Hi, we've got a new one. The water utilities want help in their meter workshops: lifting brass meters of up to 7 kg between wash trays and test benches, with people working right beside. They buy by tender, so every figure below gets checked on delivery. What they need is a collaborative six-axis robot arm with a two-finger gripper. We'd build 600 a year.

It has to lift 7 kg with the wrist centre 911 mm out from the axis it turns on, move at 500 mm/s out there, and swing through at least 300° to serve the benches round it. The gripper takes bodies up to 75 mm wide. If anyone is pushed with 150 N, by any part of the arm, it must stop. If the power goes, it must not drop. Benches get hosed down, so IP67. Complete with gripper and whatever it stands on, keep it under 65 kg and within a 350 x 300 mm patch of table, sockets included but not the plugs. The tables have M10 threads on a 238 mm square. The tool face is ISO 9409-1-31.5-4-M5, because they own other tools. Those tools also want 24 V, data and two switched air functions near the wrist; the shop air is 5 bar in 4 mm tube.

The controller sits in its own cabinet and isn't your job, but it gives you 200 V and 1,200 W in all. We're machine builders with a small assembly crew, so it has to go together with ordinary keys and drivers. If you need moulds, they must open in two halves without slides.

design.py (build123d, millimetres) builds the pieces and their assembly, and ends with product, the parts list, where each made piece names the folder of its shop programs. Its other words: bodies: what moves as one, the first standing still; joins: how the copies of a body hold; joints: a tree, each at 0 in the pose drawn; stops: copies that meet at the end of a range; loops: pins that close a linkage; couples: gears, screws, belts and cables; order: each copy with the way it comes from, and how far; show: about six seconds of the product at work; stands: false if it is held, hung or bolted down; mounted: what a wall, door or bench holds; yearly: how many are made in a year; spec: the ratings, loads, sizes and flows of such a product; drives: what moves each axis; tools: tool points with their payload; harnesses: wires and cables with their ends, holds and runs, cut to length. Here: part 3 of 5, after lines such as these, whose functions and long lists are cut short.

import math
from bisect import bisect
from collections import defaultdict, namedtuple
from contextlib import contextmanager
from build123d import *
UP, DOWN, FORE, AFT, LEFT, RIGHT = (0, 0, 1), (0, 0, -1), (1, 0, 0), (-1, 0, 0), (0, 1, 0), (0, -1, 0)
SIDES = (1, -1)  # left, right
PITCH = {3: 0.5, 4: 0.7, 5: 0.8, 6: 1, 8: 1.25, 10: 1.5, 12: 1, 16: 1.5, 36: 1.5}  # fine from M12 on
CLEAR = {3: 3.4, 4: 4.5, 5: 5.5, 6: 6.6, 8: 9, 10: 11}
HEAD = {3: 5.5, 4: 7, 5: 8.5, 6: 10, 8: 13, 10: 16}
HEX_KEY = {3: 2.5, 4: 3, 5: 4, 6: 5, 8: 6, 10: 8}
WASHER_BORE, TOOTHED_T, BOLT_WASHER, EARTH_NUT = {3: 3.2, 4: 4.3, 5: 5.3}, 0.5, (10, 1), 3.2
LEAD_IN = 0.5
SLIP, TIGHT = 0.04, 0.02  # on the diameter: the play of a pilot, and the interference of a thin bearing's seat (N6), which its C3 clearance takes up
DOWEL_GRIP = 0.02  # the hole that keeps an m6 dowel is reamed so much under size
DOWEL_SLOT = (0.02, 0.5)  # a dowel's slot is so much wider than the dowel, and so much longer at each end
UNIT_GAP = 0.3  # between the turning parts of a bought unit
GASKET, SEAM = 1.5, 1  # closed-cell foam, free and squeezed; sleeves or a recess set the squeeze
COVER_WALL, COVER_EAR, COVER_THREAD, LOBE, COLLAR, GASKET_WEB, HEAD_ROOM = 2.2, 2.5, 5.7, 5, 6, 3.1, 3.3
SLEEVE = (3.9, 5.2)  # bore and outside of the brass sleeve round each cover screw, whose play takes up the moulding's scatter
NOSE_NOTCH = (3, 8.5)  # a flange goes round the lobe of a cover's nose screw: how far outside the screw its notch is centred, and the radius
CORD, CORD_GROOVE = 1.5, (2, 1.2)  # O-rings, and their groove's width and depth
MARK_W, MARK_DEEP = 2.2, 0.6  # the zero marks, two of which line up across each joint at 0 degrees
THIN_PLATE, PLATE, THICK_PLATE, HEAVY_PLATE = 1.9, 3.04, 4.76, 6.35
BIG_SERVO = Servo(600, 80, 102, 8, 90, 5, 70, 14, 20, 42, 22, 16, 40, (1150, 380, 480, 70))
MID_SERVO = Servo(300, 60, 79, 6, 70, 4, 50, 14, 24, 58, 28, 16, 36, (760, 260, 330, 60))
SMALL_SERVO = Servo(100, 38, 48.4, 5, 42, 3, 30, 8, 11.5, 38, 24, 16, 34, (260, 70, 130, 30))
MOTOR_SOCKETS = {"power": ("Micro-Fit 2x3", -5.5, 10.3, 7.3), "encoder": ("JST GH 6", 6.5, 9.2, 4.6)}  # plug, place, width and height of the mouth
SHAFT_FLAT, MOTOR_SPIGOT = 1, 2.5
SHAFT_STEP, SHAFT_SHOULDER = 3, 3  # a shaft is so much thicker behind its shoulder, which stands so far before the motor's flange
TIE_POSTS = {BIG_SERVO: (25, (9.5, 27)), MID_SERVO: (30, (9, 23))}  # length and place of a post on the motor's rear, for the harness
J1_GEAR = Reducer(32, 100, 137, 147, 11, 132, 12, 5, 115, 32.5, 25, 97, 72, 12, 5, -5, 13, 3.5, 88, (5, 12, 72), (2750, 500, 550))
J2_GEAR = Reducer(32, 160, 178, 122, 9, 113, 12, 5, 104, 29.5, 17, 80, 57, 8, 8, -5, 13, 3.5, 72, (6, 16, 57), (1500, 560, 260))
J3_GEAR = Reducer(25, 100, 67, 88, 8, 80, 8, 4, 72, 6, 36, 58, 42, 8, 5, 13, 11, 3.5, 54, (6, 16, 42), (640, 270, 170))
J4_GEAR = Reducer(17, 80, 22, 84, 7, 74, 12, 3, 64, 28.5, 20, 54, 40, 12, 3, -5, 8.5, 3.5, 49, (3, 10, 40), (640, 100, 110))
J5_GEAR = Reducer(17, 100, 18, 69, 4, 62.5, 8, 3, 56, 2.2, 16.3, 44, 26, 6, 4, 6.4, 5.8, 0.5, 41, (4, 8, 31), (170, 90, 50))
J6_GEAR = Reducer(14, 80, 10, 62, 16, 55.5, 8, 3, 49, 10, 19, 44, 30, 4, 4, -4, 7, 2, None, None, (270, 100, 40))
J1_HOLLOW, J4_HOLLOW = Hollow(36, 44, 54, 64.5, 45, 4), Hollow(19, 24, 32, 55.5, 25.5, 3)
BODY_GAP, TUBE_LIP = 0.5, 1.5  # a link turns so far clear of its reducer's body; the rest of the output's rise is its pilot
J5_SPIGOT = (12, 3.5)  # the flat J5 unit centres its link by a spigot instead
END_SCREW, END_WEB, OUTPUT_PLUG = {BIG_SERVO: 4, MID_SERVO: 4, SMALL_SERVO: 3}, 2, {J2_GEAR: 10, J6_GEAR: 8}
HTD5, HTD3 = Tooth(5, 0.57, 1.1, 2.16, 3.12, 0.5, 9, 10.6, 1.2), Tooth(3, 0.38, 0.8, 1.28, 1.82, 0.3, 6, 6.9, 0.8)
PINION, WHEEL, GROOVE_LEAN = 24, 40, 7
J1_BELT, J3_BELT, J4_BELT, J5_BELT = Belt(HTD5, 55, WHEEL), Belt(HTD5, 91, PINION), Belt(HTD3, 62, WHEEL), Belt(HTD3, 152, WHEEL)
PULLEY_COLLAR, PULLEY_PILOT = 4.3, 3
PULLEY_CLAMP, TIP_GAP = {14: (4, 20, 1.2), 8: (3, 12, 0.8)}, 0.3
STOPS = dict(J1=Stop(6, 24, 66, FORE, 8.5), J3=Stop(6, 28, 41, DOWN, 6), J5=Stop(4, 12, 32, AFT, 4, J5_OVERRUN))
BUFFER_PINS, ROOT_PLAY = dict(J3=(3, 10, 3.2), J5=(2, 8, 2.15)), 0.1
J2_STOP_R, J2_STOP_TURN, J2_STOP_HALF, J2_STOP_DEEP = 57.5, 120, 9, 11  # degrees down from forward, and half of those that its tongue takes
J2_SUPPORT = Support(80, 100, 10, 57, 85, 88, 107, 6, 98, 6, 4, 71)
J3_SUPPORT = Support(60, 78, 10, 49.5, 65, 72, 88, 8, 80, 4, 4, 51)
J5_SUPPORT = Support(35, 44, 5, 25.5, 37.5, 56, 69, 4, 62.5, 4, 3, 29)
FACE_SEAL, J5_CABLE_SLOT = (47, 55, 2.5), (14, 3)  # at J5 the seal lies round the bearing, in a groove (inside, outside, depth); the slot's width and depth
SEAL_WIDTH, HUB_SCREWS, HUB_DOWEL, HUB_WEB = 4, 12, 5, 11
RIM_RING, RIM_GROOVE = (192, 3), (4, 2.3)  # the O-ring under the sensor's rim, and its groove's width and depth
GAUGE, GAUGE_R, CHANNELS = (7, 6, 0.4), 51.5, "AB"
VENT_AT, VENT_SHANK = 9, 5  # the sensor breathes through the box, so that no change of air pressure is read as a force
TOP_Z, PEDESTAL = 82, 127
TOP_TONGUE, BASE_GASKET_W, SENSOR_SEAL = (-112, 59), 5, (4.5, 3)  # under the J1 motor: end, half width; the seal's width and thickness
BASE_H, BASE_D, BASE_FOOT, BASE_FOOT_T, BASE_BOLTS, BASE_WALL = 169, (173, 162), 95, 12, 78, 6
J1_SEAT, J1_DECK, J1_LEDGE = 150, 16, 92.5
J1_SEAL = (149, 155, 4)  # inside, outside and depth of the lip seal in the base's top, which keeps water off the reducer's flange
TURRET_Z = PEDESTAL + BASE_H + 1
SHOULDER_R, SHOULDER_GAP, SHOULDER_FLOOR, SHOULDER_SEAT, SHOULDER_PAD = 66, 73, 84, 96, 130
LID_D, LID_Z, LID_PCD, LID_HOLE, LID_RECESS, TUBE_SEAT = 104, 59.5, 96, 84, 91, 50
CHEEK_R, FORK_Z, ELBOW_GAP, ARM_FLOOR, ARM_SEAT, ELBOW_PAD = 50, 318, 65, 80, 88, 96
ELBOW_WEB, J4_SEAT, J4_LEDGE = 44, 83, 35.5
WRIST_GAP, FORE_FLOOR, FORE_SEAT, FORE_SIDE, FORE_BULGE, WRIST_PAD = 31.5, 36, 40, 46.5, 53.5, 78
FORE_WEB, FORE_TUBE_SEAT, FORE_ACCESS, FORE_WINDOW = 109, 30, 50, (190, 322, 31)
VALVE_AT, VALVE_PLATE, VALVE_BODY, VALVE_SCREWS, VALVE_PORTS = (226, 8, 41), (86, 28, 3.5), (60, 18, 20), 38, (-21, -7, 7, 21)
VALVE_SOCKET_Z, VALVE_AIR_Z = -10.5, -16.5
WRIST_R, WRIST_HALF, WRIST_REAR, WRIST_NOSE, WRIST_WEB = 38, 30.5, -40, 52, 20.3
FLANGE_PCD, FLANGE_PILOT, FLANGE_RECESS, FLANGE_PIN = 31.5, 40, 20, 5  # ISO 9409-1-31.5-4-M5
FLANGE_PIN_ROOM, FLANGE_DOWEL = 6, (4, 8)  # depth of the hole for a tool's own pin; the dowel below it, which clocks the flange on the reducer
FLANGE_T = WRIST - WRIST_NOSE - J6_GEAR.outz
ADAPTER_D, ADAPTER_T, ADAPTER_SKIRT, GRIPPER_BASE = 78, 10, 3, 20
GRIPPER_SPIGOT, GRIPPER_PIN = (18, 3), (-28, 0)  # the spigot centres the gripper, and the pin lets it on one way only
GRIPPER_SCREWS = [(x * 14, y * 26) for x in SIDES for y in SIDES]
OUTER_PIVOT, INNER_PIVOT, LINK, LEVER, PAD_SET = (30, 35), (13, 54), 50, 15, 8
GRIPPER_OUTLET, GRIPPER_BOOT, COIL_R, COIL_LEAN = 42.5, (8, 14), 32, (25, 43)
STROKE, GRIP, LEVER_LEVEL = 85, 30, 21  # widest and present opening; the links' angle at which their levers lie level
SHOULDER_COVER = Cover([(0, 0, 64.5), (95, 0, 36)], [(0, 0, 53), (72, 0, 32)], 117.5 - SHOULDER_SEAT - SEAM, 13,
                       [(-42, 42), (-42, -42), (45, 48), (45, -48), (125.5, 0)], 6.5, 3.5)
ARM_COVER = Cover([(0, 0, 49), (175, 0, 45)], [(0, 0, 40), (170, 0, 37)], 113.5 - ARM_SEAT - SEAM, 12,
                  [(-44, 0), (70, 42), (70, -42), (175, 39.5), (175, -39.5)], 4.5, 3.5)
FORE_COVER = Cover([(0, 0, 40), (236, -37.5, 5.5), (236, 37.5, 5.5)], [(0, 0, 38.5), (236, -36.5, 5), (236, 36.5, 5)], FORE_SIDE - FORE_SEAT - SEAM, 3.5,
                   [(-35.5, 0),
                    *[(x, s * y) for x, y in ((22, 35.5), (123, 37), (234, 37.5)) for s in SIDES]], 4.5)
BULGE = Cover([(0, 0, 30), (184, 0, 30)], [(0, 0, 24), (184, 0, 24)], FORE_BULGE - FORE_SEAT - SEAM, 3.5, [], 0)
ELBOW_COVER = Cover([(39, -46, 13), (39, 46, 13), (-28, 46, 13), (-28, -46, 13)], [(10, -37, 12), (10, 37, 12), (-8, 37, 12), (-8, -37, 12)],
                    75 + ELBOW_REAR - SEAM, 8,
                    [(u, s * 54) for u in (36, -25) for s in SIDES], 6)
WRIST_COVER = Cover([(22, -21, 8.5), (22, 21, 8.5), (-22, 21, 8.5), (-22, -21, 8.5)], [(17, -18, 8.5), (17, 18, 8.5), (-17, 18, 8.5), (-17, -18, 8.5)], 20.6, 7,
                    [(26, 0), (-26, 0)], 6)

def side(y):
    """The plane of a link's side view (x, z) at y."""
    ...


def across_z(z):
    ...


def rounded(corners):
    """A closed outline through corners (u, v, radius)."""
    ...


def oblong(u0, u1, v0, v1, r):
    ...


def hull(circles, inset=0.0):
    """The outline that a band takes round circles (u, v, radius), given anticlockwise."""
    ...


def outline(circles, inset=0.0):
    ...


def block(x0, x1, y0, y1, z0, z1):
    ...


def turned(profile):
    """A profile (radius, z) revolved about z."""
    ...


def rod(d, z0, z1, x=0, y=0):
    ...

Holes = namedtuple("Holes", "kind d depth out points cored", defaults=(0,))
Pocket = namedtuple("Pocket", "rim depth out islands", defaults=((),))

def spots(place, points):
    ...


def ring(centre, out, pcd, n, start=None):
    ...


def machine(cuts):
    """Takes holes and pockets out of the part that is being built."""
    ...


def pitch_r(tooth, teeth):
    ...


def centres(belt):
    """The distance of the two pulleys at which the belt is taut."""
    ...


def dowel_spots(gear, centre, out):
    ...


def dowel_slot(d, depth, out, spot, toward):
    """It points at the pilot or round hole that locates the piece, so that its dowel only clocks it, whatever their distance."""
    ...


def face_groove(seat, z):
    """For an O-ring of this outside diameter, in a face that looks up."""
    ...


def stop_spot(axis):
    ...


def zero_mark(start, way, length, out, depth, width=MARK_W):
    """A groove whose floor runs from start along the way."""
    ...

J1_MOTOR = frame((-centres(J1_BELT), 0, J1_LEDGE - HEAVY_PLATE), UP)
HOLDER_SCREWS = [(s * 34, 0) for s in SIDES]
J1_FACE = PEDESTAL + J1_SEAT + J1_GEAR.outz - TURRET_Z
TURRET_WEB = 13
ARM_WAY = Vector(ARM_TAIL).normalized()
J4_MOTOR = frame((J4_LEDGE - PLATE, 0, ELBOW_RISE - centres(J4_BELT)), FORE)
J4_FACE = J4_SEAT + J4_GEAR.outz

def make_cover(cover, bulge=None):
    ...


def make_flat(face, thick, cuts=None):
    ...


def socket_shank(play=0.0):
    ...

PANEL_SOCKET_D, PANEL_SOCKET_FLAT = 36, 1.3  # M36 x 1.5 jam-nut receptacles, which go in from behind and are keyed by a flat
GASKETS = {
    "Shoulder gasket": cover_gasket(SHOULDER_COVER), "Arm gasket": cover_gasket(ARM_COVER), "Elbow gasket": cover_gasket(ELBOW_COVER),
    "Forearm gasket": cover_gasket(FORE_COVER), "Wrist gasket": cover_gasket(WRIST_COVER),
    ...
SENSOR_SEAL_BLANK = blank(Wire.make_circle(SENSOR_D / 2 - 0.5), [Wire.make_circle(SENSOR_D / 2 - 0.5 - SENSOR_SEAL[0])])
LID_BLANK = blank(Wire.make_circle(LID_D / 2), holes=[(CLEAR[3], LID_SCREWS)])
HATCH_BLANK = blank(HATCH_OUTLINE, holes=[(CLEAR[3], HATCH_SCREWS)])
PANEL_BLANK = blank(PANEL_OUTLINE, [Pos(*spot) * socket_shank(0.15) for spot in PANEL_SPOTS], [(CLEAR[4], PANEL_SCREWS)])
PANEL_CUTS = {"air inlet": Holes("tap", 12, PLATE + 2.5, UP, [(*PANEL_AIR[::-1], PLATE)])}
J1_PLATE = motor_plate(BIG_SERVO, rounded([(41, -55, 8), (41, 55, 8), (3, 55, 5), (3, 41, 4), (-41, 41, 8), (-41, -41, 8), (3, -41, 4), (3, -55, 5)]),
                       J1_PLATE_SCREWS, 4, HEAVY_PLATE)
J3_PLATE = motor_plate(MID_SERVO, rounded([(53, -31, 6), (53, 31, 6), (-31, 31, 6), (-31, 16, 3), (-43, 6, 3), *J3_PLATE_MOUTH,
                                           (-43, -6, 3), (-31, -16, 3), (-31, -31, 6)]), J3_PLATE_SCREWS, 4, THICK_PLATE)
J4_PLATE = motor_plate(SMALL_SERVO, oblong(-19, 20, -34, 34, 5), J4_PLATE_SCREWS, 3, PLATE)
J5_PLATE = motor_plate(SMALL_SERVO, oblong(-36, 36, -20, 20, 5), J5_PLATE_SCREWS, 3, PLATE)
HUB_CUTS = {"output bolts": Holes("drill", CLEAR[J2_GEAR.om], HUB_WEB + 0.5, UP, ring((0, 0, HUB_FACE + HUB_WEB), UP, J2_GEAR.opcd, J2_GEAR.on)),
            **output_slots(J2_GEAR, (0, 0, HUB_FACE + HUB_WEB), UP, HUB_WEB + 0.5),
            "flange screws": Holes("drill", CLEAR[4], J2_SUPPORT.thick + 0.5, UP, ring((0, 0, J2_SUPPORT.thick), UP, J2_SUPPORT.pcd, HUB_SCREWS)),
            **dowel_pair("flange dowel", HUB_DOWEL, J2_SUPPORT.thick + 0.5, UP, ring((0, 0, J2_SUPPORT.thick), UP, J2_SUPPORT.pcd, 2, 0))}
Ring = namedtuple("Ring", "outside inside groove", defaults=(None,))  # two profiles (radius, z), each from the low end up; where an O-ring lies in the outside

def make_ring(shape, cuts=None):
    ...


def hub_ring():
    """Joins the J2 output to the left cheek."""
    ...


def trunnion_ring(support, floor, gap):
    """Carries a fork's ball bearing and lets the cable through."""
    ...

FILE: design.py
def trunnion_cuts(support):
    return {"flange screws": Holes("drill", CLEAR[support.screw], support.thick + 0.5, UP, ring((0, 0, support.thick), UP, support.pcd, support.n))}


def nose_notch(cover, way):
    more, r = NOSE_NOTCH
    centre = Vector(way) * (more - cover.screws[0][0])
    return outline([(centre.X, centre.Z, r)])


FLANGE_NOTCHES = {J3_GEAR: nose_notch(ARM_COVER, -ARM_WAY), J5_GEAR: nose_notch(FORE_COVER, FORE)}
J2_HUB = hub_ring(), HUB_CUTS
J2_TRUNNION = trunnion_ring(J2_SUPPORT, SHOULDER_FLOOR, SHOULDER_GAP), {
    **trunnion_cuts(J2_SUPPORT),
    "flat beside the stop": Pocket(Rot(0, 0, -J2_STOP_TURN) * Pos(J2_STOP_R, 0, J2_SUPPORT.thick) * oblong(-10.5, 0, -32, 32, 5), J2_SUPPORT.thick + 0.2, UP)}
J3_TRUNNION = trunnion_ring(J3_SUPPORT, ARM_FLOOR, ELBOW_GAP), {
    **trunnion_cuts(J3_SUPPORT), "notch": Pocket(across_z(J3_SUPPORT.thick) * FLANGE_NOTCHES[J3_GEAR], J3_SUPPORT.thick + 0.2, UP)}
J5_TRUNNION = trunnion_ring(J5_SUPPORT, FORE_FLOOR, WRIST_GAP), {
    **trunnion_cuts(J5_SUPPORT), "notch": Pocket(across_z(J5_SUPPORT.thick) * FLANGE_NOTCHES[J5_GEAR], J5_SUPPORT.thick + 0.2, UP),
    "cable slot": Pocket(across_z(J5_SUPPORT.thick) * hull([(x, 0, J5_CABLE_SLOT[0] / 2) for x in (-J5_SUPPORT.flange / 2, 2 - J5_SUPPORT.way / 2)]),
                         J5_CABLE_SLOT[1], UP)}


def tube_ring(hollow, seat, web, length, wall):
    """Lines a reducer's spinning bore."""
    out, collar, lip = hollow.bore / 2 - 0.8, seat / 2 + 0.045, seat / 2 + TUBE_LIP - 0.2
    return Ring([(out, -length), (out, 0), (lip, 0), (lip, TUBE_LIP), (collar, TUBE_LIP), (collar, web - LEAD_IN), (collar - LEAD_IN, web)],
                [(out - wall + 0.5, -length), (out - wall, 0.5 - length), (out - wall, web - 3), (out - wall + 3, web)])


J1_TUBE = tube_ring(J1_HOLLOW, TUBE_SEAT, TURRET_WEB - J1_FACE, 80, 2)
J4_TUBE = tube_ring(J4_HOLLOW, FORE_TUBE_SEAT, FORE_WEB - J4_FACE, 71, 1.45)


def wheel_ring(tooth, hollow):
    """The blank of a reducer's pulley."""
    tips, low, collar = pitch_r(tooth, WHEEL) - tooth.line, wheel_low(tooth), PULLEY_PILOT - PULLEY_COLLAR
    return (Ring([(tips, low), (tips, collar), (tips + 2, collar), (tips + 2, PULLEY_PILOT)],
                 [(hollow.bore / 2, low), (hollow.bore / 2, 0), (hollow.end / 2, 0), (hollow.end / 2, PULLEY_PILOT - LEAD_IN),
                  (hollow.end / 2 + LEAD_IN, PULLEY_PILOT)]),
            {"screws": Holes("drill", CLEAR[hollow.screw], 0.5 - low, DOWN, ring((0, 0, low), UP, hollow.pcd, 6))})


def wheel_low(tooth):
    return PULLEY_PILOT - PULLEY_COLLAR - tooth.face


def toothed_outline(tooth, teeth):
    tips, r = pitch_r(tooth, teeth) - tooth.line, tooth.width / 2
    root = tips - tooth.depth + r
    with BuildSketch() as wheel:
        Circle(tips)
        with PolarLocations(root, teeth):
            add(Face(hull([(0, 0, r), (tooth.pitch, 0, r + tooth.pitch * math.sin(math.radians(GROOVE_LEAN)))])), mode=Mode.SUBTRACT)
        fillet([corner for corner in wheel.vertices() if Vector(corner).length > tips - 0.01], tooth.tip)
    return wheel.wire()


def grooves(tooth, teeth, z):
    return Solid.extrude(Pos(0, 0, z) * Face(Wire.make_circle(pitch_r(tooth, teeth)), [toothed_outline(tooth, teeth)]), (0, 0, tooth.face))


def make_reducer_pulley(tooth, hollow):
    with BuildPart() as pulley:
        add(make_ring(*wheel_ring(tooth, hollow)))
        add(grooves(tooth, WHEEL, wheel_low(tooth)), mode=Mode.SUBTRACT)
    return pulley.part


PIN_SPOT = (FLANGE_PCD / 2, 0)
FLANGE_SCREWS = ring((0, 0, FLANGE_T), UP, J6_GEAR.opcd, 4, 0)[1:]
FLANGE_RIM, FLANGE_SKIRT = J6_GEAR.outd / 2 + 2.5, J6_GEAR.rise - BODY_GAP
TOOL_FLANGE = (
    Ring([(FLANGE_RIM, -FLANGE_SKIRT), (FLANGE_RIM, FLANGE_T - 5), (FLANGE_PILOT / 2 - 0.01, FLANGE_T - 5),
          (FLANGE_PILOT / 2 - 0.01, FLANGE_T - LEAD_IN), (FLANGE_PILOT / 2 - LEAD_IN, FLANGE_T)],
         [(J6_GEAR.outd / 2, -FLANGE_SKIRT), (J6_GEAR.outd / 2, 0), (FLANGE_RECESS / 2, 0), (FLANGE_RECESS / 2, FLANGE_T - LEAD_IN),
          (FLANGE_RECESS / 2 + LEAD_IN, FLANGE_T)]),
    {"counterbores": Holes("sink", 7.5, 4.5, UP, FLANGE_SCREWS),
     "output screws": Holes("drill", CLEAR[4], FLANGE_T + 0.5, UP, FLANGE_SCREWS),
     "tool threads": Holes("tap", 5, FLANGE_T + 2, UP, ring((0, 0, FLANGE_T), UP, FLANGE_PCD, 4)),
     "pin hole": Holes("ream", FLANGE_PIN, FLANGE_PIN_ROOM, UP, [(*PIN_SPOT, FLANGE_T)]),
     "dowel hole": Holes("ream", FLANGE_DOWEL[0], FLANGE_T + 0.5, UP, [(*PIN_SPOT, FLANGE_T)]),
     "zero mark": zero_mark((0, FLANGE_RIM - 2, FLANGE_T - 6), LEFT, 3, UP, 1)})
GRIPPER_DOWEL = Holes("ream", 4, 4.8, DOWN, [(*GRIPPER_PIN, 0)])

ADAPTER = (
    Ring([(ADAPTER_D / 2 - 3, -ADAPTER_SKIRT), (ADAPTER_D / 2, 0), (ADAPTER_D / 2, ADAPTER_T)],
         [(FLANGE_PILOT / 2 + LEAD_IN, -ADAPTER_SKIRT), (FLANGE_PILOT / 2, LEAD_IN - ADAPTER_SKIRT), (FLANGE_PILOT / 2, 0), (GRIPPER_SPIGOT[0] / 2, 0),
          (GRIPPER_SPIGOT[0] / 2, ADAPTER_T - LEAD_IN), (GRIPPER_SPIGOT[0] / 2 + LEAD_IN, ADAPTER_T)]),
    {"counterbores": Holes("sink", 9.5, 5.5, UP, ring((0, 0, ADAPTER_T), UP, FLANGE_PCD, 4)),
     "flange screws": Holes("drill", CLEAR[5], ADAPTER_T + 0.5, UP, ring((0, 0, ADAPTER_T), UP, FLANGE_PCD, 4)),
     "flange pin": Holes("ream", FLANGE_PIN - DOWEL_GRIP, 5, DOWN, [(*PIN_SPOT, 0)]),
     "gripper pin slot": dowel_slot(GRIPPER_DOWEL.d, 4, UP, (*GRIPPER_PIN, ADAPTER_T), (0, 0, ADAPTER_T)),
     "gripper screws": Holes("tap", 5, ADAPTER_T + ADAPTER_SKIRT + 2, UP, spots(Pos(0, 0, ADAPTER_T), GRIPPER_SCREWS))})


# ---------------------------------------------------------------- the pieces that are built from the tables above

def make_shoulder_cover():
    return make_cover(SHOULDER_COVER)


def make_arm_cover():
    return make_cover(ARM_COVER)


def make_elbow_cover():
    return make_cover(ELBOW_COVER)


def make_wrist_cover():
    return make_cover(WRIST_COVER)


def make_forearm_belt_cover():
    return make_cover(FORE_COVER, BULGE)


def make_forearm_cable_cover():
    return make_cover(FORE_COVER)


def make_connector_panel():
    return make_flat(PANEL_BLANK, PLATE, PANEL_CUTS)


def make_battery_cover():
    return make_flat(HATCH_BLANK, THIN_PLATE)


def make_turret_lid():
    return make_flat(LID_BLANK, THIN_PLATE)


def make_sensor_seal():
    return make_flat(SENSOR_SEAL_BLANK, SENSOR_SEAL[1])


def make_j2_hub():
    return make_ring(*J2_HUB)


def make_j1_pulley():
    return make_reducer_pulley(HTD5, J1_HOLLOW)


def make_j4_pulley():
    return make_reducer_pulley(HTD3, J4_HOLLOW)


def make_j1_cable_tube():
    return make_ring(J1_TUBE)


def make_j4_cable_tube():
    return make_ring(J4_TUBE)


def make_tool_flange():
    return make_ring(*TOOL_FLANGE)


def make_gripper_adapter():
    return make_ring(*ADAPTER)


def make_j1_motor_plate():
    return make_flat(*J1_PLATE)


def make_j3_motor_plate():
    return make_flat(*J3_PLATE)


def make_j4_motor_plate():
    return make_flat(*J4_PLATE)


def make_j5_motor_plate():
    return make_flat(*J5_PLATE)


def make_j2_trunnion():
    return make_ring(*J2_TRUNNION)


def make_j3_trunnion():
    return make_ring(*J3_TRUNNION)


def make_j5_trunnion():
    return make_ring(*J5_TRUNNION)


def make_shoulder_gasket():
    return make_flat(GASKETS["Shoulder gasket"], GASKET)


def make_arm_gasket():
    return make_flat(GASKETS["Arm gasket"], GASKET)


def make_elbow_gasket():
    return make_flat(GASKETS["Elbow gasket"], GASKET)


def make_forearm_gasket():
    return make_flat(GASKETS["Forearm gasket"], GASKET)


def make_wrist_gasket():
    return make_flat(GASKETS["Wrist gasket"], GASKET)


def make_panel_gasket():
    return make_flat(GASKETS["Panel gasket"], GASKET)


def make_battery_gasket():
    return make_flat(GASKETS["Battery gasket"], GASKET)


def make_valve_gasket():
    return make_flat(GASKETS["Valve gasket"], GASKET)


def make_box_gasket():
    return make_flat(GASKETS["Box gasket"], GASKET)


def make_base_gasket():
    return make_flat(GASKETS["Base gasket"], GASKET)


def make_lid_gasket():
    return make_flat(GASKETS["Lid gasket"], GASKET)


# ---------------------------------------------------------------- bought: servo motors (z along the shaft, 0 at the flange)

def shaft_flat(d, z0, z1):
    return block(d / 2 - SHAFT_FLAT, d, -d, d, z0, z1)


def socket_x(servo):
    return servo.frame / 2 - (4.6 if servo.frame < 50 else 7.5)


def make_stator(servo):
    with BuildPart() as case:
        with BuildSketch():
            Rectangle(servo.frame, servo.frame)
            Circle(servo.corner / 2, mode=Mode.INTERSECT)
            with PolarLocations(servo.pcd / 2, 4, 45):
                Circle(CLEAR[servo.screw] / 2, mode=Mode.SUBTRACT)
        extrude(amount=-servo.stator)
        with BuildSketch(across_z(-servo.flange)):  # flutes for the screws
            with PolarLocations(servo.pcd / 2 + 5, 4, 45):
                SlotCenterToCenter(10, HEAD[servo.screw] + 0.6)
        extrude(amount=-servo.stator, mode=Mode.SUBTRACT)
        add(rod(servo.pilot - SLIP, 0, MOTOR_SPIGOT))
        add([rod(servo.shaft + 0.1, -servo.stator, 0), rod(servo.shaft + SHAFT_STEP + 0.1, -servo.flange, MOTOR_SPIGOT),
             rod(servo.frame / 2 + 2 * UNIT_GAP, 4 - servo.stator, -servo.flange)], mode=Mode.SUBTRACT)
    return case.part


def end_thread(servo):
    return Holes("drill", END_SCREW[servo], 9, UP, [(0, 0, servo.reach)])


def make_rotor(servo):
    with BuildPart() as rotor:
        add([rod(servo.shaft - 0.02, -servo.stator - servo.brake - 4, servo.reach), rod(servo.frame / 2, 4 - servo.stator + UNIT_GAP, -servo.flange - UNIT_GAP)])
        add(rod(servo.shaft + SHAFT_STEP, -servo.flange - 1, SHAFT_SHOULDER))
        add(shaft_flat(servo.shaft, SHAFT_SHOULDER, servo.reach), mode=Mode.SUBTRACT)
        machine([end_thread(servo)])
    return rotor.part


def make_brake(servo):
    """The brake's housing, with the sockets for power and encoder on its rear face."""
    rear, x = -servo.stator - servo.brake, socket_x(servo)
    with BuildPart() as brake:
        add(rod(servo.frame - 2, rear, -servo.stator))
        add(block(x - 4.5, x + 4.5, -12, 12, rear, rear + 9))
        add(rod(servo.shaft + 0.1, rear, 0), mode=Mode.SUBTRACT)
        for _, y, wide, high in MOTOR_SOCKETS.values():
            add(block(x - high / 2, x + high / 2, y - wide / 2, y + wide / 2, rear, rear + 6.5), mode=Mode.SUBTRACT)
        machine(brake_threads(servo))
    return brake.part


def brake_threads(servo):
    return [Holes("tap", 5, 11.5, DOWN, [(*TIE_POSTS[servo][1], -servo.stator - servo.brake)])] if servo in TIE_POSTS else []


def make_encoder(servo):
    front = -servo.stator - servo.brake
    with BuildPart() as cap:
        add(rod(servo.cap_d, front - servo.cap, front))
        fillet(cap.edges().sort_by(Axis.Z)[0], 2)
        add([block(socket_x(servo) - 5.5, 50, -50, 50, front - servo.cap, front), rod(servo.shaft + 2 * UNIT_GAP, front - 4.5, front)], mode=Mode.SUBTRACT)
    return cap.part


# ---------------------------------------------------------------- bought: reducers (z toward the output, 0 at the flange)

def gear_inside(gear):
    """Diameter of the teeth, and the heights at which the flexible cup begins and ends."""
    return gear.size * 2.54, min(0.12 * (gear.depth + gear.outz), 5) - gear.depth, gear.outz - gear.ring


def output_threads(gear):
    """At J6 the flange's dowel takes the place of the first screw."""
    points = ring((0, 0, gear.outz), UP, gear.opcd, 4, 0)[1:] if gear is J6_GEAR else ring((0, 0, gear.outz), UP, gear.opcd, gear.on)
    return Holes("drill", gear.om, min(2 * gear.om, gear.ring - 0.5), UP, points)


def output_dowels(gear):
    d, length, _ = gear.dowel
    return Holes("drill", d - DOWEL_GRIP, max(length / 2, 4.8), UP, dowel_spots(gear, (0, 0, gear.outz), UP))


def plug_threads(gear):
    return [Holes("drill", OUTPUT_PLUG[gear], gear.ring + 1, UP, [(0, 0, gear.outz)])] if gear in OUTPUT_PLUG else []


def housing_threads(gear, servo=None):
    return [Holes("drill", servo.screw, 2 * servo.screw, DOWN, ring((0, 0, -gear.depth), UP, servo.pcd, 4))] if servo else []


def shaft_threads(gear, hollow):
    return Holes("drill", hollow.screw, 1.5 * hollow.screw, DOWN, ring((0, 0, gear.outz - hollow.length), UP, hollow.pcd, 6))


def stop_key(axis, gear):
    """The radial slot or notch in a reducer's flange by which the stop pin clocks it, and is steadied itself."""
    spot, r = stop_spot(axis), (STOPS[axis].d + SLIP) / 2
    if gear is J1_GEAR:
        return Solid.extrude(Face(hull([(spot.X + s * DOWEL_SLOT[1], spot.Y, r) for s in SIDES])), (0, 0, gear.ft))
    return Solid.extrude(Face(hull([(k * spot.X, k * spot.Z, r) for k in (1, 2)])), (0, 0, gear.ft))


def input_bearings(gear, shaft, more=0.0):
    """The boss that holds a belt-driven stub's two bearings; it reaches into the cam."""
    teeth, mouth, _ = gear_inside(gear)
    return rod(2 * (shaft + SHAFT_STEP + more), -gear.depth, mouth + teeth / 7 - 1.5 + more)


def make_gear_housing(gear, shaft, servo=None, stop=None):
    teeth, mouth, floor = gear_inside(gear)
    journal = shaft + SHAFT_STEP * (gear not in (J1_GEAR, J4_GEAR))
    with BuildPart() as case:
        add(rod(gear.body - SLIP, -gear.depth, gear.outz - gear.rise))
        chamfer(case.edges().filter_by(GeomType.CIRCLE), LEAD_IN)
        add(rod(gear.od, 0, gear.ft))
        add([rod(gear.outd + 2 * UNIT_GAP, floor, gear.outz), rod(teeth + 2 * UNIT_GAP, mouth - UNIT_GAP, floor + UNIT_GAP)], mode=Mode.SUBTRACT)
        if gear.groove > 0:  # a unit that sits in a cheek is slim behind its flange
            add(rod(gear.body + 1, -gear.depth, 0) - rod(teeth + 4, -gear.depth, 0), mode=Mode.SUBTRACT)
            add(input_bearings(gear, shaft))
        low, high = (gear.groove + s * CORD_GROOVE[0] / 2 for s in (-1, 1))
        add([rod(gear.body + 1, low, high) - rod(gear.body - 2 * CORD_GROOVE[1], low, high), rod(journal + 2 * UNIT_GAP, -gear.depth, floor)], mode=Mode.SUBTRACT)
        if servo:
            add(rod(servo.pilot, -gear.depth, MOTOR_SPIGOT + 0.2 - gear.depth), mode=Mode.SUBTRACT)
        if stop:
            add(stop_key(stop, gear), mode=Mode.SUBTRACT)
        if gear in FLANGE_NOTCHES:
            extrude(Face(FLANGE_NOTCHES[gear]), gear.ft, UP, mode=Mode.SUBTRACT)
        if gear is J6_GEAR:  # it carries the wrist's zero mark on to the tool flange
            add(block(-MARK_W / 2, MARK_W / 2, gear.od / 2 - MARK_DEEP, gear.od, 0, gear.ft), mode=Mode.SUBTRACT)
        machine([Holes("drill", CLEAR[gear.screw], gear.ft, DOWN, ring((0, 0, 0), UP, gear.pcd, gear.n)), *housing_threads(gear, servo)])
    return case.part


def make_gear_output(gear, hollow=None):
    """The output ring with its flexible cup."""
    teeth, mouth, floor = gear_inside(gear)
    with BuildPart() as output:
        add(rod(gear.outd - SLIP, floor, gear.outz))
        chamfer(output.edges().sort_by(Axis.Z)[-1], LEAD_IN)
        add(rod(teeth, mouth, floor))
        add(rod(teeth - 1.6, mouth, floor - 1), mode=Mode.SUBTRACT)
        if hollow:
            add(rod(hollow.shaft + 2 * UNIT_GAP, mouth, gear.outz), mode=Mode.SUBTRACT)
        if gear is J6_GEAR:
            add(rod(FLANGE_DOWEL[0] - DOWEL_GRIP, gear.outz - 5, gear.outz, *PIN_SPOT), mode=Mode.SUBTRACT)
        else:
            machine([output_dowels(gear), face_groove(gear.seal, gear.outz)])
        if gear is J5_GEAR:
            add(rod(J5_SPIGOT[0] - SLIP / 2, gear.outz, gear.outz + J5_SPIGOT[1]))
            chamfer(output.edges().sort_by(Axis.Z)[-1], 0.3)
        machine([output_threads(gear), *plug_threads(gear)])
    return output.part


def make_wave_generator(gear, hollow=None, pulley=None, servo=None):
    """The cam, on a hollow shaft, on a stub for a pulley, or with a D-bore for a motor's shaft."""
    teeth, mouth, _ = gear_inside(gear)
    top = mouth + teeth / 7
    with BuildPart() as cam:
        add(rod(teeth - 1.6 - 2 * UNIT_GAP, mouth, top))
        if hollow:
            low = gear.outz - hollow.length
            add([rod(hollow.shaft, low, gear.outz - 1), rod(hollow.end - SLIP, low, -gear.depth - 0.4)])
            chamfer(cam.edges().sort_by(Axis.Z)[0], LEAD_IN)
            add(rod(hollow.bore, low, gear.outz), mode=Mode.SUBTRACT)
            machine([shaft_threads(gear, hollow)])
        elif pulley:
            shoulder = -gear.depth - BODY_GAP
            add(input_bearings(gear, pulley.bore, UNIT_GAP), mode=Mode.SUBTRACT)
            add([rod(pulley.bore + SHAFT_STEP, shoulder, top), rod(pulley.bore - 0.02, shoulder - pulley.shaft, shoulder)])
            add(shaft_flat(pulley.bore, shoulder - pulley.shaft, shoulder), mode=Mode.SUBTRACT)
            machine([stub_thread(gear, pulley)])
        else:
            tip = servo.reach - gear.depth
            add(rod(servo.shaft + 6, mouth, tip + END_WEB))
            add([rod(servo.shaft, mouth, tip) - shaft_flat(servo.shaft, mouth + 0.5, tip), rod(CLEAR[END_SCREW[servo]], tip, tip + END_WEB)], mode=Mode.SUBTRACT)
    return cam.part


def stub_thread(gear, pulley):
    return Holes("drill", PULLEY_CLAMP[pulley.bore][0], 9, DOWN, [(0, 0, -gear.depth - BODY_GAP - pulley.shaft)])


def make_o_ring(seat):
    """The O-ring for a seat of this diameter."""
    with BuildPart() as o_ring:
        Torus((seat - CORD_GROOVE[1]) / 2, CORD / 2)
    return o_ring.part


def make_rim_o_ring():
    with BuildPart() as o_ring:
        Torus(sum(RIM_RING) / 2, RIM_RING[1] / 2)
    return o_ring.part


# ---------------------------------------------------------------- bought: belts, pulleys, bearings, seals

def make_belt(belt):
    """From the motor's pulley at the origin to the driven one on +x."""
    tooth, c = belt.tooth, centres(belt)
    wheels = [(0, 0, pitch_r(tooth, PINION)), (c, 0, pitch_r(tooth, belt.driven))]
    line, inside = hull(wheels), []
    for k in range(belt.teeth):
        point, way = line @ (k / belt.teeth), line % (k / belt.teeth)
        flank = [(-0.46, 0), (-0.22, 0.85), (0.22, 0.85), (0.46, 0)]
        inside += [point + way * u * tooth.width + Vector(-way.Y, way.X) * (tooth.line - 0.05 + v * tooth.depth) for u, v in flank]
    with BuildPart() as loop:
        extrude(Face(hull(wheels, -tooth.back), [Wire.make_polygon(inside)]), tooth.belt / 2, both=True, clean=False)
    return loop.part


def wheel_level(gear, hollow, tooth):
    """The middle of the teeth on a hollow unit's pulley, from the unit's flange."""
    return gear.outz - hollow.length + wheel_low(tooth) + tooth.face / 2


# From the shaft's shoulder: the middle of the teeth, and the shaft's tip; flanges toward the shoulder (-1) and the tip (1)
Pulley = namedtuple("Pulley", "name tooth teeth bore middle shaft flanges grams")


def pinion(name, tooth, servo, level, flanges, grams):
    """A motor's pulley, whose teeth lie at this level above the motor's flange."""
    return Pulley(name, tooth, PINION, servo.shaft, level - SHAFT_SHOULDER, servo.reach - SHAFT_SHOULDER, flanges, grams)


# A belt slides on over a plain wheel; at J1 and J4 pinion and wheel have one flange each, and the belt goes in with the motor
J3_WHEEL = Pulley("Plain pulley 5M 24", HTD5, PINION, MID_SERVO.shaft, 7, 9.5, (), 23)
J5_WHEEL = Pulley("Plain pulley 3M 40", HTD3, WHEEL, SMALL_SERVO.shaft, 3.6, 4.8, (), 18)
J1_PINION = pinion("One-flange pulley 5M 24", HTD5, BIG_SERVO, J1_SEAT + wheel_level(J1_GEAR, J1_HOLLOW, HTD5) - J1_MOTOR.position.Z, (-1,), 30)
J3_PINION = pinion("Pulley 5M 24", HTD5, MID_SERVO, ARM_SEAT + J3_GEAR.depth + BODY_GAP + J3_WHEEL.middle - ARM_FLOOR, SIDES, 35)
J4_PINION = pinion("One-flange pulley 3M 24", HTD3, SMALL_SERVO, J4_SEAT + wheel_level(J4_GEAR, J4_HOLLOW, HTD3) - J4_MOTOR.position.X, (-1,), 7)
J5_PINION = pinion("Pulley 3M 24", HTD3, SMALL_SERVO, FORE_SEAT + J5_GEAR.depth + BODY_GAP + J5_WHEEL.middle - FORE_FLOOR, SIDES, 8)


def make_pulley(size):
    tooth = size.tooth
    tips, low, top = pitch_r(tooth, size.teeth) - tooth.line, size.middle - tooth.face / 2, size.middle + tooth.face
    with BuildPart() as pulley:
        add([rod(2 * tips, low, low + tooth.face), rod(1.6 * size.bore, 0, low)])
        add(grooves(tooth, size.teeth, low), mode=Mode.SUBTRACT)
        for s in size.flanges:
            with Locations((0, 0, size.middle + s * (tooth.face + tooth.rim) / 2)):
                Cylinder(tips + 2 * tooth.back + 0.5, tooth.rim)
        add([rod(size.bore, 0, top) - shaft_flat(size.bore + 0.02, 0, top), rod(PULLEY_CLAMP[size.bore][1] + 0.5, size.shaft + TIP_GAP, top)], mode=Mode.SUBTRACT)
    return pulley.part


def make_bearing_ring(support, outer):
    """The outer ring with its balls and seals, or the inner ring."""
    r0, r1, w = support.bore / 2, support.od / 2, support.width
    split_r, race = r0 + (r1 - r0) * 0.32, r0 + (r1 - r0) * 0.2
    if outer:
        land = r1 - (r1 - r0) * 0.3
        half = [(race + 0.05, w / 2), (split_r + 0.05, w * 0.3), (split_r + 0.05, 0.4), (land, 0.4), (land, 0), (r1 - LEAD_IN, 0), (r1, LEAD_IN)]
    else:
        half = [(race, w / 2), (split_r, w * 0.3), (split_r, 0), (r0 + LEAD_IN, 0), (r0, LEAD_IN)]
    with BuildPart() as race_ring:
        add(turned(half + [(r, w - z) for r, z in half[:0:-1]]))
    return race_ring.part


def make_lip_seal(support):
    r0, r1 = support.land / 2, support.od / 2
    with BuildPart() as seal:
        add(turned([(r1 + 0.1, 0), (r1 + 0.1, SEAL_WIDTH), (r0 + 1, SEAL_WIDTH), (r0 - 0.15, 1.2), (r0 + 1.2, 0.6),
                    (r0 + 2.2, SEAL_WIDTH - 1.2), (r1 - 1.4, SEAL_WIDTH - 1.2), (r1 - 1.4, 0)]))
    return seal.part


def make_face_seal():
    """Its back is stretched by 2 % into the wrist's groove, and its lip runs on the trunnion's face."""
    r0, r1, face = FACE_SEAL[0] / 2, FACE_SEAL[1] / 2, FACE_SEAL[2] + WRIST_GAP - WRIST_HALF
    with BuildPart() as seal:
        add(turned([(r0 - 0.5, 0), (r1 + 0.1, 0), (r1 + 0.1, 1.4), (r0 + 1.4, 1.4), (r1 - 0.5, face - 0.2), (r1 - 0.9, face + 0.25), (r0 - 0.5, 1.2)]))
    return seal.part


def make_base_seal():
    """Its back is pressed in flush with the base's top, and its lip leans outward under the turret, so that water presses it shut."""
    r0, r1, top, face = J1_SEAL[0] / 2, J1_SEAL[1] / 2, J1_SEAL[2], J1_SEAL[2] + TURRET_Z - PEDESTAL - BASE_H
    with BuildPart() as seal:
        add(turned([(r0, 0), (r1 + 0.1, 0), (r1 + 0.1, top), (r0 + 1.3, top), (r1 + 1, face - 0.25), (r1 + 0.8, face + 0.25), (r0, top + 0.3)]))
    return seal.part


# ---------------------------------------------------------------- bought: fasteners

def make_screw(standard, d, length):
    r, head = d / 2, HEAD[d] / 2
    top = {"ISO4762": [(r, 0), (head, 0), (head, 0.9 * d), (0.9 * head, d)],
           "ISO7380": [(r, 0), (1.9 * r, 0), (1.9 * r, 0.08 * d), (1.72 * r, 0.22 * d), (1.4 * r, 0.42 * d), (0.9 * r, 0.55 * d)],
           "ISO10642": [(r, -0.62 * d), (2.24 * r, 0)],
           "ISO4026": [(r, 0)]}[standard]
    key = HEX_KEY[d] * {"ISO4762": 1, "ISO4026": 0.62}.get(standard, 0.8)
    with BuildPart() as screw:
        add(turned([(0, -length), (r - 0.1 * d, -length), (r, 0.1 * d - length), *top, (0, top[-1][1])]))
        with BuildSketch(across_z(top[-1][1])):
            RegularPolygon(key / 2, 6, major_radius=False)
        extrude(amount=-0.45 * d, mode=Mode.SUBTRACT)
    return screw.part


def make_earth_nut():
    with BuildPart() as nut:
        with BuildSketch():
            RegularPolygon(3.5, 6, major_radius=False)
            Circle(2, mode=Mode.SUBTRACT)
        extrude(amount=EARTH_NUT)
    return nut.part


def make_washer(bore, d, thick):
    with BuildPart() as washer:
        add(rod(d, 0, thick))
        Hole(bore / 2)
    return washer.part


def make_end_washer(shaft):
    screw, d, thick = PULLEY_CLAMP[shaft]
    return make_washer(WASHER_BORE[screw], d, thick)


def make_toothed_washer(screw):
    """Drawn pressed flat."""
    with BuildPart() as washer:
        add(make_washer(WASHER_BORE[screw], 2 * screw, TOOTHED_T))
        with PolarLocations(screw, 2 * screw):
            Box(0.4 * screw, 1.2, 4 * TOOTHED_T, mode=Mode.SUBTRACT)
    return washer.part


def make_cover_sleeve():
    """It takes the screw's force off the plastic; its collar passes the gasket and stands on the metal."""
    with BuildPart() as sleeve:
        add([rod(COLLAR, 0, SEAM), rod(SLEEVE[1], SEAM, SEAM + COVER_EAR)])
        Hole(SLEEVE[0] / 2)
    return sleeve.part


def make_tie_post(length):
    """An ISO 7379 shoulder screw, 6 mm with an M5 thread."""
    with BuildPart() as post:
        add([rod(5, -9.5, -2.4), rod(3.9, -2.4, 0), rod(6, 0, length), rod(10, length, length + 4.5)])
        with BuildSketch(across_z(length + 4.5)):
            RegularPolygon(1.5, 6, major_radius=False)
        extrude(amount=-2.4, mode=Mode.SUBTRACT)
    return post.part


def make_dowel(d, length):
    with BuildPart() as pin:
        add(rod(d, 0, length))
        chamfer(pin.edges().filter_by(GeomType.CIRCLE), d / 10)
    return pin.part


def make_grooved_pin(d, length, over):
    """Its three grooves are drawn as the ridges that they raise"""
    with BuildPart() as pin:
        add(make_dowel(d, length))
        with BuildSketch(across_z(d / 4)):
            with PolarLocations(over / 2 - d / 10, 3, start_angle=30):
                Circle(d / 10)
        extrude(amount=length - d / 2)
    return pin.part


Clip = namedtuple("Clip", "d width band screw")
# Each is a little smaller than its bundle, and so grips it
BIG_CLIP, MID_CLIP, SLIM_CLIP, SMALL_CLIP, TOOL_CLIP = Clip(10, 10, 1.2, 4), Clip(9, 10, 1.2, 4), Clip(6, 10, 1.2, 4), Clip(3.5, 8, 1, 3), Clip(3, 8, 1, 3)
GUIDE_CLIP = Clip(8, 10, 1.2, 4)  # this one is larger, and lets the wires turn in it


def clip_eye(clip):
    """Where the bundle passes, seen from the screw."""
    return -(clip.d / 2 + clip.band + clip.screw + 1.5), 0, clip.d / 2 + clip.band


def make_clip(clip):
    x, _, z = clip_eye(clip)
    with BuildPart() as band:
        with BuildSketch(Plane.XZ):
            with Locations((x, 0)):
                Rectangle(clip.width / 2 - x, 2 * clip.band, align=Align.MIN)
            with Locations((x, z)):
                Circle(z)
                Circle(clip.d / 2, mode=Mode.SUBTRACT)
        extrude(amount=clip.width / 2, both=True)
        fillet(band.edges().filter_by(Axis.Z).group_by(Axis.X)[-1], 0.4 * clip.width)
        Hole(CLEAR[clip.screw] / 2)
    return band.part


# ---------------------------------------------------------------- bought: electrics and air

RECEPTACLE, RECEPTACLE_THREAD, RECEPTACLE_SEAL = (22, 13), 10, 41  # before and behind the panel's inner face; the diameter round its O-ring
EARTH_STUD = (10, 0.8)  # length, and height of the flange on which it is welded
POWER_INSERT, SIGNAL_INSERT = ([(11, 17), (6, 9)], 0, True), ([(11, 18), (6, 10)], 110, False)
M12_SOCKET, M12_PLUG = (4, 13), (22, 30)  # the socket above and below its seat; the angled plug's height and reach
AIR_INLET, RING_TERMINAL = (14, 15), 0.8
HOLDER_SIZE, CELL_D, CELL_L, CELL_PITCH, CELL_FUSE = (57, 64, 14), 14.3, 50.3, 15.5, (3, 10, 7)


def make_strain_gauge():
    with BuildPart() as patch:
        Box(*GAUGE, align=(Align.CENTER, Align.CENTER, Align.MIN))
    return patch.part


def make_receptacle(rows, key, pins):
    """Rows of contacts (radius, count). Power has pins and signal has sockets, and their keys lie at different angles, so the cables cannot be swapped."""
    front, back = RECEPTACLE
    with BuildPart() as shell:
        add([rod(PANEL_SOCKET_D - 3, -back, front), rod(PANEL_SOCKET_D + 8, -3, 0)])
        extrude(Face(socket_shank()), RECEPTACLE_THREAD, UP)
        machine([face_groove(RECEPTACLE_SEAL, 0)])
        add(rod(PANEL_SOCKET_D - 6, front - 9, front), mode=Mode.SUBTRACT)
        if not pins:
            add(rod(PANEL_SOCKET_D - 10, front - 9, front - 3))
        with Locations((0, 0, front - 6)):
            with PolarLocations(PANEL_SOCKET_D / 2 - 3, 1, key):
                Box(2.4, 2.4, 10)
            for radius, count in rows:
                with PolarLocations(radius, count):
                    Cylinder(0.6, 6, mode=Mode.ADD if pins else Mode.SUBTRACT)
    return shell.part


def make_receptacle_nut():
    with BuildPart() as nut:
        with BuildSketch():
            RegularPolygon(PANEL_SOCKET_D / 2 + 2.5, 6, major_radius=False, rotation=30)
            Circle(PANEL_SOCKET_D / 2, mode=Mode.SUBTRACT)
        extrude(amount=5)
    return nut.part


def make_earth_stud():
    with BuildPart() as stud:
        add([rod(4, 0, EARTH_STUD[0]), rod(5.5, 0, EARTH_STUD[1])])
        chamfer(stud.edges().sort_by(Axis.Z)[-1], 0.4)
    return stud.part


def make_m12_socket():
    """M12 A-coded panel socket with an M16 x 1.5 shank."""
    with BuildPart() as shell:
        with BuildSketch():
            RegularPolygon(9.5, 6, major_radius=False)
        extrude(amount=M12_SOCKET[0])
        add(rod(16, -M12_SOCKET[1], 0))
        add(rod(12, -5, M12_SOCKET[0]), mode=Mode.SUBTRACT)
    return shell.part


def make_m12_plug():
    high, reach = M12_PLUG
    with BuildPart() as plug:
        add([rod(12, -8, 0), rod(15, 0, 11), rod(13, 11, high + 7)])
        fillet(plug.edges().sort_by(Axis.Z)[-1], 3)
        add(Solid.make_cone(6, 4, reach, Plane((0, 0, high), z_dir=FORE)))
    return plug.part


def make_air_inlet():
    """Bulkhead push-in union for 4 mm tube, M12 x 1; its inner collet turns with the hose."""
    with BuildPart() as union:
        with BuildSketch():
            RegularPolygon(7, 6, major_radius=False)
        extrude(amount=5)
        add([rod(12, -AIR_INLET[1], 0), rod(9.5, 5, AIR_INLET[0])])
        Hole(2)
    return union.part


def make_sensor_vent():
    """The membrane lies under the cap, and breathes through the cross hole."""
    with BuildPart() as vent:
        with BuildSketch():
            RegularPolygon(5, 6, major_radius=False)
        extrude(amount=2.5)
        add([rod(6, -VENT_SHANK, 0), rod(9.5, 2.5, 4.5)])
        add([rod(3, -VENT_SHANK, 2.6), cross_pin(1, 0, 3.3, 5)], mode=Mode.SUBTRACT)
    return vent.part


def make_blanking_plug():
    """Closes the hole through which the forearm's screws are reached; its barb lies behind the wall."""
    r = FORE_ACCESS / 2
    with BuildPart() as plug:
        add(turned([(0, 1.8), (r + 2, 1.8), (r + 2, 0.4), (r + 0.4, 0.4), (r + 0.4, -7), (r + 1.2, -7), (r - 0.8, -10), (r - 2.5, -10), (r - 2.5, -0.5), (0, -0.5)]))
    return plug.part


def make_valve_block():
    (long, wide, thick), (body, across, deep) = VALVE_PLATE, VALVE_BODY
    with BuildPart() as valves:
        extrude(Face(oblong(-long / 2, long / 2, -wide / 2, wide / 2, 6)), thick, UP)
        extrude(Face(oblong(-body / 2, body / 2, -across / 2, across / 2, 5)), deep, DOWN)
        add([rod(CLEAR[3], 0, thick, s * VALVE_SCREWS) for s in SIDES] + [rod(6.2, thick - 1.7, thick, s * VALVE_SCREWS) for s in SIDES], mode=Mode.SUBTRACT)
        machine([VALVE_OUTLETS, VALVE_EXHAUST])
        add([block(body / 2 - 4, body / 2, -2.7, 2.7, VALVE_SOCKET_Z - 2.3, VALVE_SOCKET_Z + 2.3),
             Solid.make_cylinder(2, 10, Plane((body / 2, 0, VALVE_AIR_Z), z_dir=AFT))], mode=Mode.SUBTRACT)
    return valves.part


VALVE_OUTLETS = Holes("drill", 5, 8, UP, [(x, 0, VALVE_PLATE[2]) for x in VALVE_PORTS])
VALVE_EXHAUST = Holes("drill", 2.5, 6, UP, [(0, -6, VALVE_PLATE[2])])  # to the open air, not into the sealed arm


def make_battery_holder():
    long, wide, high = HOLDER_SIZE
    with BuildPart() as tray:
        Box(long, wide, high, align=(Align.CENTER, Align.CENTER, Align.MIN))
        extrude(Face(hull([(*spot, 4.5) for spot in HOLDER_SCREWS])), 2, UP)
        add([rod(CLEAR[3], 0, 2, *spot) for spot in HOLDER_SCREWS], mode=Mode.SUBTRACT)
        with BuildSketch(Plane.YZ):
            with Locations(*[(CELL_PITCH * (k - 1.5), 1.5 + CELL_D / 2) for k in range(4)]):
                Circle(CELL_D / 2 + 0.15)
                Rectangle(CELL_D - 0.7, CELL_D, align=(Align.CENTER, Align.MIN))
        extrude(amount=CELL_L / 2, both=True, mode=Mode.SUBTRACT)
    return tray.part


def make_cell_fuse():
    with BuildPart() as fuse:
        Box(*CELL_FUSE, align=(Align.MAX, Align.CENTER, Align.CENTER))
    return fuse.part


def make_cell():
    with BuildPart() as cell:
        add([rod(CELL_D, 0, CELL_L - 1.2), rod(5.1, 0, CELL_L)])
    return cell.part


# ---------------------------------------------------------------- bought: the gripper (z along the tool, x the way it opens)

def link_angle(opening_width):
    return math.degrees(math.asin((opening_width / 2 + PAD_SET - INNER_PIVOT[0]) / LINK))


def rod_z(opening_width):
    return OUTER_PIVOT[1] + LEVER * math.tan(math.radians(link_angle(opening_width) - LEVER_LEVEL))


PALM_HALF, KNUCKLE_HALF, FINGER_HALF, TONGUE_HALF, PIVOT_D = 8, 19.5, 13, 6.5, 5
FINGER_BACK = (OUTER_PIVOT[0] - INNER_PIVOT[0], OUTER_PIVOT[1] - INNER_PIVOT[1])


def cross_pin(d, x, z, half):
    return Solid.make_cylinder(d / 2, 2 * half, Plane((x, -half, z), z_dir=LEFT))

def make_gripper_body():
    with BuildPart() as body:
        add(rod(ADAPTER_D, 0, GRIPPER_BASE))
        chamfer(body.edges().sort_by(Axis.Z)[-1], 6)
        add(rod(GRIPPER_SPIGOT[0] - SLIP / 2, -GRIPPER_SPIGOT[1], 0))
        add(rod(GRIPPER_DOWEL.d - DOWEL_GRIP, 0, GRIPPER_DOWEL.depth, *GRIPPER_PIN), mode=Mode.SUBTRACT)
        extrude(Face(across_z(GRIPPER_BOOT[1]) * hull([(30, 0, 4.5), (GRIPPER_OUTLET, 0, 4.5)])), 5, UP)
        add(rod(5.5, *GRIPPER_BOOT, GRIPPER_OUTLET))  # the moulded strain relief of its cable
        palm = rounded([(33, 10, 0), (37, OUTER_PIVOT[1] + 4, 6), (17, INNER_PIVOT[1] + 7, 6), (-17, INNER_PIVOT[1] + 7, 6),
                        (-37, OUTER_PIVOT[1] + 4, 6), (-33, 10, 0)])
        extrude(Face(side(0) * palm), PALM_HALF, both=True)
        add([cross_pin(PIVOT_D, s * x, z, KNUCKLE_HALF) for x, z in (OUTER_PIVOT, INNER_PIVOT) for s in SIDES])
        add([block(-19.1, 19.1, -9, 9, rod_z(0) - 3, rod_z(STROKE) + 3), rod(8.1, 1, 30)], mode=Mode.SUBTRACT)
        machine([Holes("drill", d, deep, UP, spots(Pos(0, 0, GRIPPER_BASE), GRIPPER_SCREWS)) for d, deep in ((CLEAR[5], GRIPPER_BASE), (9.5, GRIPPER_BASE - 10))])
    return body.part


def make_gripper_rod():
    """The nut of the gripper's lead screw, with the crosshead that swings both knuckles."""
    with BuildPart() as crosshead:
        Box(38, 2 * PALM_HALF, 6)
        add([rod(8, -25, 0), *[cross_pin(3, s * (OUTER_PIVOT[0] - LEVER), 0, 14) for s in SIDES]])
    return crosshead.part


def make_gripper_knuckle():
    with BuildPart() as link:
        extrude(Face(side(0) * hull([(0, 0, 6), (0, LINK, 5)])), KNUCKLE_HALF, both=True)
        half = [(KNUCKLE_HALF, -7), (KNUCKLE_HALF, 5), (14, 9), (TONGUE_HALF, LINK - 10), (TONGUE_HALF, LINK + 6)]
        gap = [(PALM_HALF + UNIT_GAP, -7), (PALM_HALF + UNIT_GAP, 12), (2, 24)]
        extrude(Face(Plane.YZ * Wire.make_polygon([*half, *[(-y, z) for y, z in half[::-1] + gap], *gap[::-1]])), 8, both=True, mode=Mode.INTERSECT)
        way = Vector(-math.cos(math.radians(LEVER_LEVEL)), -math.sin(math.radians(LEVER_LEVEL)))
        lever = Face(hull([(0, 0, 5), (way.X * 17, way.Y * 17, 3.5)]), [hull([(way.X * r, way.Y * r, 1.55) for r in (14.5, 17.4)])])
        for s in SIDES:
            extrude(side(s * (PALM_HALF + UNIT_GAP)) * lever, 5, (0, s, 0))
        add([cross_pin(PIVOT_D + 0.06, 0, z, 25) for z in (0, LINK)], mode=Mode.SUBTRACT)
    return link.part


def make_gripper_link():
    with BuildPart() as link:
        extrude(Face(side(0) * hull([(0, 0, 4.5), (0, LINK, 4.5)])), KNUCKLE_HALF, both=True)
        add([block(-6, 6, -half - UNIT_GAP, half + UNIT_GAP, z - 14, z + 14) for half, z in ((PALM_HALF, 0), (FINGER_HALF, LINK - 3))], mode=Mode.SUBTRACT)
        add([cross_pin(PIVOT_D + 0.06, 0, z, 25) for z in (0, LINK)], mode=Mode.SUBTRACT)
    return link.part


def make_gripper_finger():
    with BuildPart() as finger:
        extrude(Face(side(0) * hull([(0, 0, 5.5), (*FINGER_BACK, 5.5)])), FINGER_HALF, both=True)
        add(block(FINGER_BACK[0] - 13, 30, -TONGUE_HALF - UNIT_GAP, TONGUE_HALF + UNIT_GAP, -30, FINGER_BACK[1] + 7), mode=Mode.SUBTRACT)
        extrude(Face(side(0) * rounded([(5, 0, 0), (0, 42, 2), (-PAD_SET, 42, 1), (-PAD_SET, 5, 1), (-4, 0, 0)])), FINGER_HALF - 1.5, both=True)
        add([cross_pin(PIVOT_D, 0, 0, KNUCKLE_HALF), cross_pin(PIVOT_D, *FINGER_BACK, FINGER_HALF)])
    return finger.part


# ---------------------------------------------------------------- the list of pieces

GREEN, GREY, NAVY = "#62cf3e", "#3d3e3c", "#23243a"
A356, ALLOY, STEEL = "aluminium A356", "aluminium 6061-T6", "mild steel S235"
PIECES, PLACES, BODIES = {}, defaultdict(list), defaultdict(list)
JOINS, JOINTS, COUPLES, LOOPS, BENCHES = [], [], [], [], [[]]


def made(material, finish, *names):
    for name in names:
        PIECES[name] = {"folder": name.lower().replace(" ", "_"), "material": material, "finish": finish}


def bought(name, sold_as, material, finish, grams, tapped=(), **more):
    threads = [{"male": False, "d": h.d, "pitch": PITCH[h.d], "from": list(Vector(p)), "to": list(Vector(p) - Vector(h.out) * h.depth)}
               for h in tapped for p in h.points]
    threads += more.pop("threads", [])
    PIECES[name] = {"bought": sold_as, "material": material, "finish": finish, "grams": grams, **({"threads": threads} if threads else {}), **more}


def thread(male, d, z0, z1):
    return {"male": male, "d": d, "pitch": PITCH[d], "from": [0, 0, z0], "to": [0, 0, z1]}


made(ALLOY, "black paint", "Mounting plate")
made(ALLOY, GREY + " paint", "Sensor box")
made(ALLOY, NAVY + " paint", "Gripper adapter")
made("cast iron", GREY + " paint", "Pedestal foot")
made("alloy steel 42CrMo4", GREY + " paint", "Sensor body")
made("FR4", "green", "Sensor board")
made(A356, GREY + " paint", "Sensor top plate", "Base")
made(A356, GREEN + " paint", "Turret", "Upper arm", "Elbow casing", "Forearm", "Wrist housing")
made("PBT-GF30 V0", GREEN + " plastic", "Shoulder cover", "Arm cover", "Elbow cover", "Forearm belt cover", "Forearm cable cover", "Wrist cover")
made("foam", "black rubber", *GASKETS, "Sensor seal")  # closed-cell chloroprene
made(STEEL, GREY + " paint", "Connector panel", "Battery cover")
made(STEEL, GREEN + " paint", "Turret lid")
made(STEEL, "zinc steel", "J1 motor plate", "J3 motor plate", "J4 motor plate", "J5 motor plate")
made(ALLOY, "aluminium", "J2 hub", "J2 trunnion", "J3 trunnion", "J5 trunnion", "J1 pulley", "J4 pulley")
made("acetal (POM)", "white plastic", "J1 cable tube", "J4 cable tube")
made("steel C45", "blackened steel", "Tool flange")
made("alloy steel 42CrMo4", "zinc steel", "J1 stop dog", "J1 stop slider", "J2 stop dog")
made("acetal (POM)", "black plastic", "Stop buffer")
made("foam", "black rubber", "Stop gasket")
made("acetal (POM)", "black plastic", "J3 buffer", "J5 buffer")

for servo in (BIG_SERVO, MID_SERVO, SMALL_SERVO):
    unit = f"AC servo motor {servo.watts} W 200 V, {servo.frame} frame, with holding brake and absolute encoder, made to order"
    for part, material, finish, grams in zip(("stator", "rotor", "brake", "encoder"), ("steel", "steel", "steel", "PBT"),
                                             ("black paint", "bright steel", "black paint", "red plastic"), servo.grams):
        bought(f"Servo {servo.watts} W {part}", unit, material, finish, grams, {"brake": brake_threads(servo), "rotor": [end_thread(servo)]}.get(part, []))
# The reducers are made to order, as robot makers have them: cups and cams of catalogue sizes, with the ring's teeth and the outer race cut in the housing
for axis, gear, hollow, servo in (("J1", J1_GEAR, J1_HOLLOW, None), ("J2", J2_GEAR, None, BIG_SERVO), ("J3", J3_GEAR, None, None),
                                  ("J4", J4_GEAR, J4_HOLLOW, None), ("J5", J5_GEAR, None, None), ("J6", J6_GEAR, None, SMALL_SERVO)):
    kind = "hollow" if hollow else {"J2": "high-torque cup", "J5": "short cup", "J6": "high-torque cup"}.get(axis, "cup")
    unit = f"strain wave reducer, {kind} unit {gear.size}, {gear.ratio} to 1, {gear.torque} N m, with sealed crossed roller output, made to order"
    bought(f"{axis} reducer housing", unit, "alloy steel", "blackened steel" if axis == "J6" else "grey steel", gear.grams[0], housing_threads(gear, servo))
    bought(f"{axis} reducer output", unit, "bearing steel", "bright steel", gear.grams[1], [output_threads(gear), *plug_threads(gear)])
    stub = {"J3": J3_WHEEL, "J5": J5_WHEEL}.get(axis)
    bought(f"{axis} wave generator", unit, "alloy steel", "bright steel", gear.grams[2],
           [shaft_threads(gear, hollow)] if hollow else [stub_thread(gear, stub)] if stub else [])
for size in (J1_PINION, J3_PINION, J3_WHEEL, J4_PINION, J5_PINION, J5_WHEEL):
    bought(size.name, f"timing pulley HTD {size.tooth.pitch}M, {size.teeth} teeth, {size.tooth.belt} mm belt, hub with D-bore {size.bore} and counterbore",
           "aluminium 7075", "aluminium", size.grams)
for screw, d, thick in PULLEY_CLAMP.values():
    bought(f"End washer M{screw}", f"fender washer {WASHER_BORE[screw]} x {d} x {thick}, hardened", "steel", "zinc steel", round(d * d * thick / 170, 1))
for screw in (3, 4):
    bought(f"Toothed washer M{screw}", f"serrated lock washer DIN 6798 A {WASHER_BORE[screw]}", "spring steel", "zinc steel", round(screw ** 2 / 150, 2))
for axis, stop in STOPS.items():
    bought(f"{axis} stop pin", f"hardened dowel pin {stop.d} m6 x {stop.length}, steel, ISO 8734", "hardened steel, 60 HRC", "ground steel",
           round(stop.d ** 2 * stop.length / 162, 1))
for axis, (d, length, _) in BUFFER_PINS.items():
    bought(f"{axis} grooved pin", f"grooved pin {d} x {length}, full-length parallel grooves, steel, ISO 8740", "mild steel", "zinc steel",
           round(d ** 2 * length / 162, 1))
for length, _ in TIE_POSTS.values():
    bought(f"Tie post {length}", f"shoulder screw 6 x {length}, M5, ISO 7379, 12.9", "alloy steel 12.9", "blackened steel", round(3.7 + 0.22 * length, 1),
           threads=[thread(True, 5, -2.4, -9.5)])
bought("Cover sleeve", f"headed compression limiter for M3, knurled, {SLEEVE[1]} x {SEAM + COVER_EAR}", "brass", "brass", 0.3)
for axis, belt in (("J1", J1_BELT), ("J3", J3_BELT), ("J4", J4_BELT), ("J5", J5_BELT)):
    length = belt.teeth * belt.tooth.pitch
    bought(f"{axis} belt", f"timing belt round-tooth {belt.tooth.pitch} mm, {belt.tooth.belt} wide, endless, {length} long, {belt.teeth} teeth",
           "rubber", "black rubber",
           round(length * belt.tooth.belt * belt.tooth.pitch / 1350))
for axis, support, grams in (("J2", J2_SUPPORT, 150), ("J3", J3_SUPPORT, 105), ("J5", J5_SUPPORT, 15)):
    unit = f"thin section bearing {support.bore} x {support.od} x {support.width}, radial, sealed, clearance C3"
    bought(f"{axis} bearing outer ring", unit, "bearing steel", "bright steel", 0.6 * grams)
    bought(f"{axis} bearing inner ring", unit, "bearing steel", "bright steel", 0.4 * grams)
    if support is J5_SUPPORT:
        bought("J5 lip seal", "axial lip seal {} x {} x {}, NBR, made to order".format(*FACE_SEAL), "rubber NBR", "black rubber", 1.5)
    else:
        bought(f"{axis} lip seal", f"shaft seal {support.land} x {support.od} x {SEAL_WIDTH}, NBR, made to order", "rubber NBR", "black rubber", 8)
bought("J1 lip seal", "axial lip seal {} x {} x {}, NBR, made to order".format(*J1_SEAL), "rubber NBR", "black rubber", 8)
for clip in (BIG_CLIP, MID_CLIP, GUIDE_CLIP, SLIM_CLIP, SMALL_CLIP, TOOL_CLIP):
    bought(f"Cable clip {clip.d}", f"P-clip, nylon, for {clip.d} mm", "PA66", "black plastic", 1)
bought("Strain gauge", "foil strain gauge, Poisson pattern for bending, full bridge 1 kohm, matched to steel, potted, with leads", "polyimide", "orange plastic", 0.1)
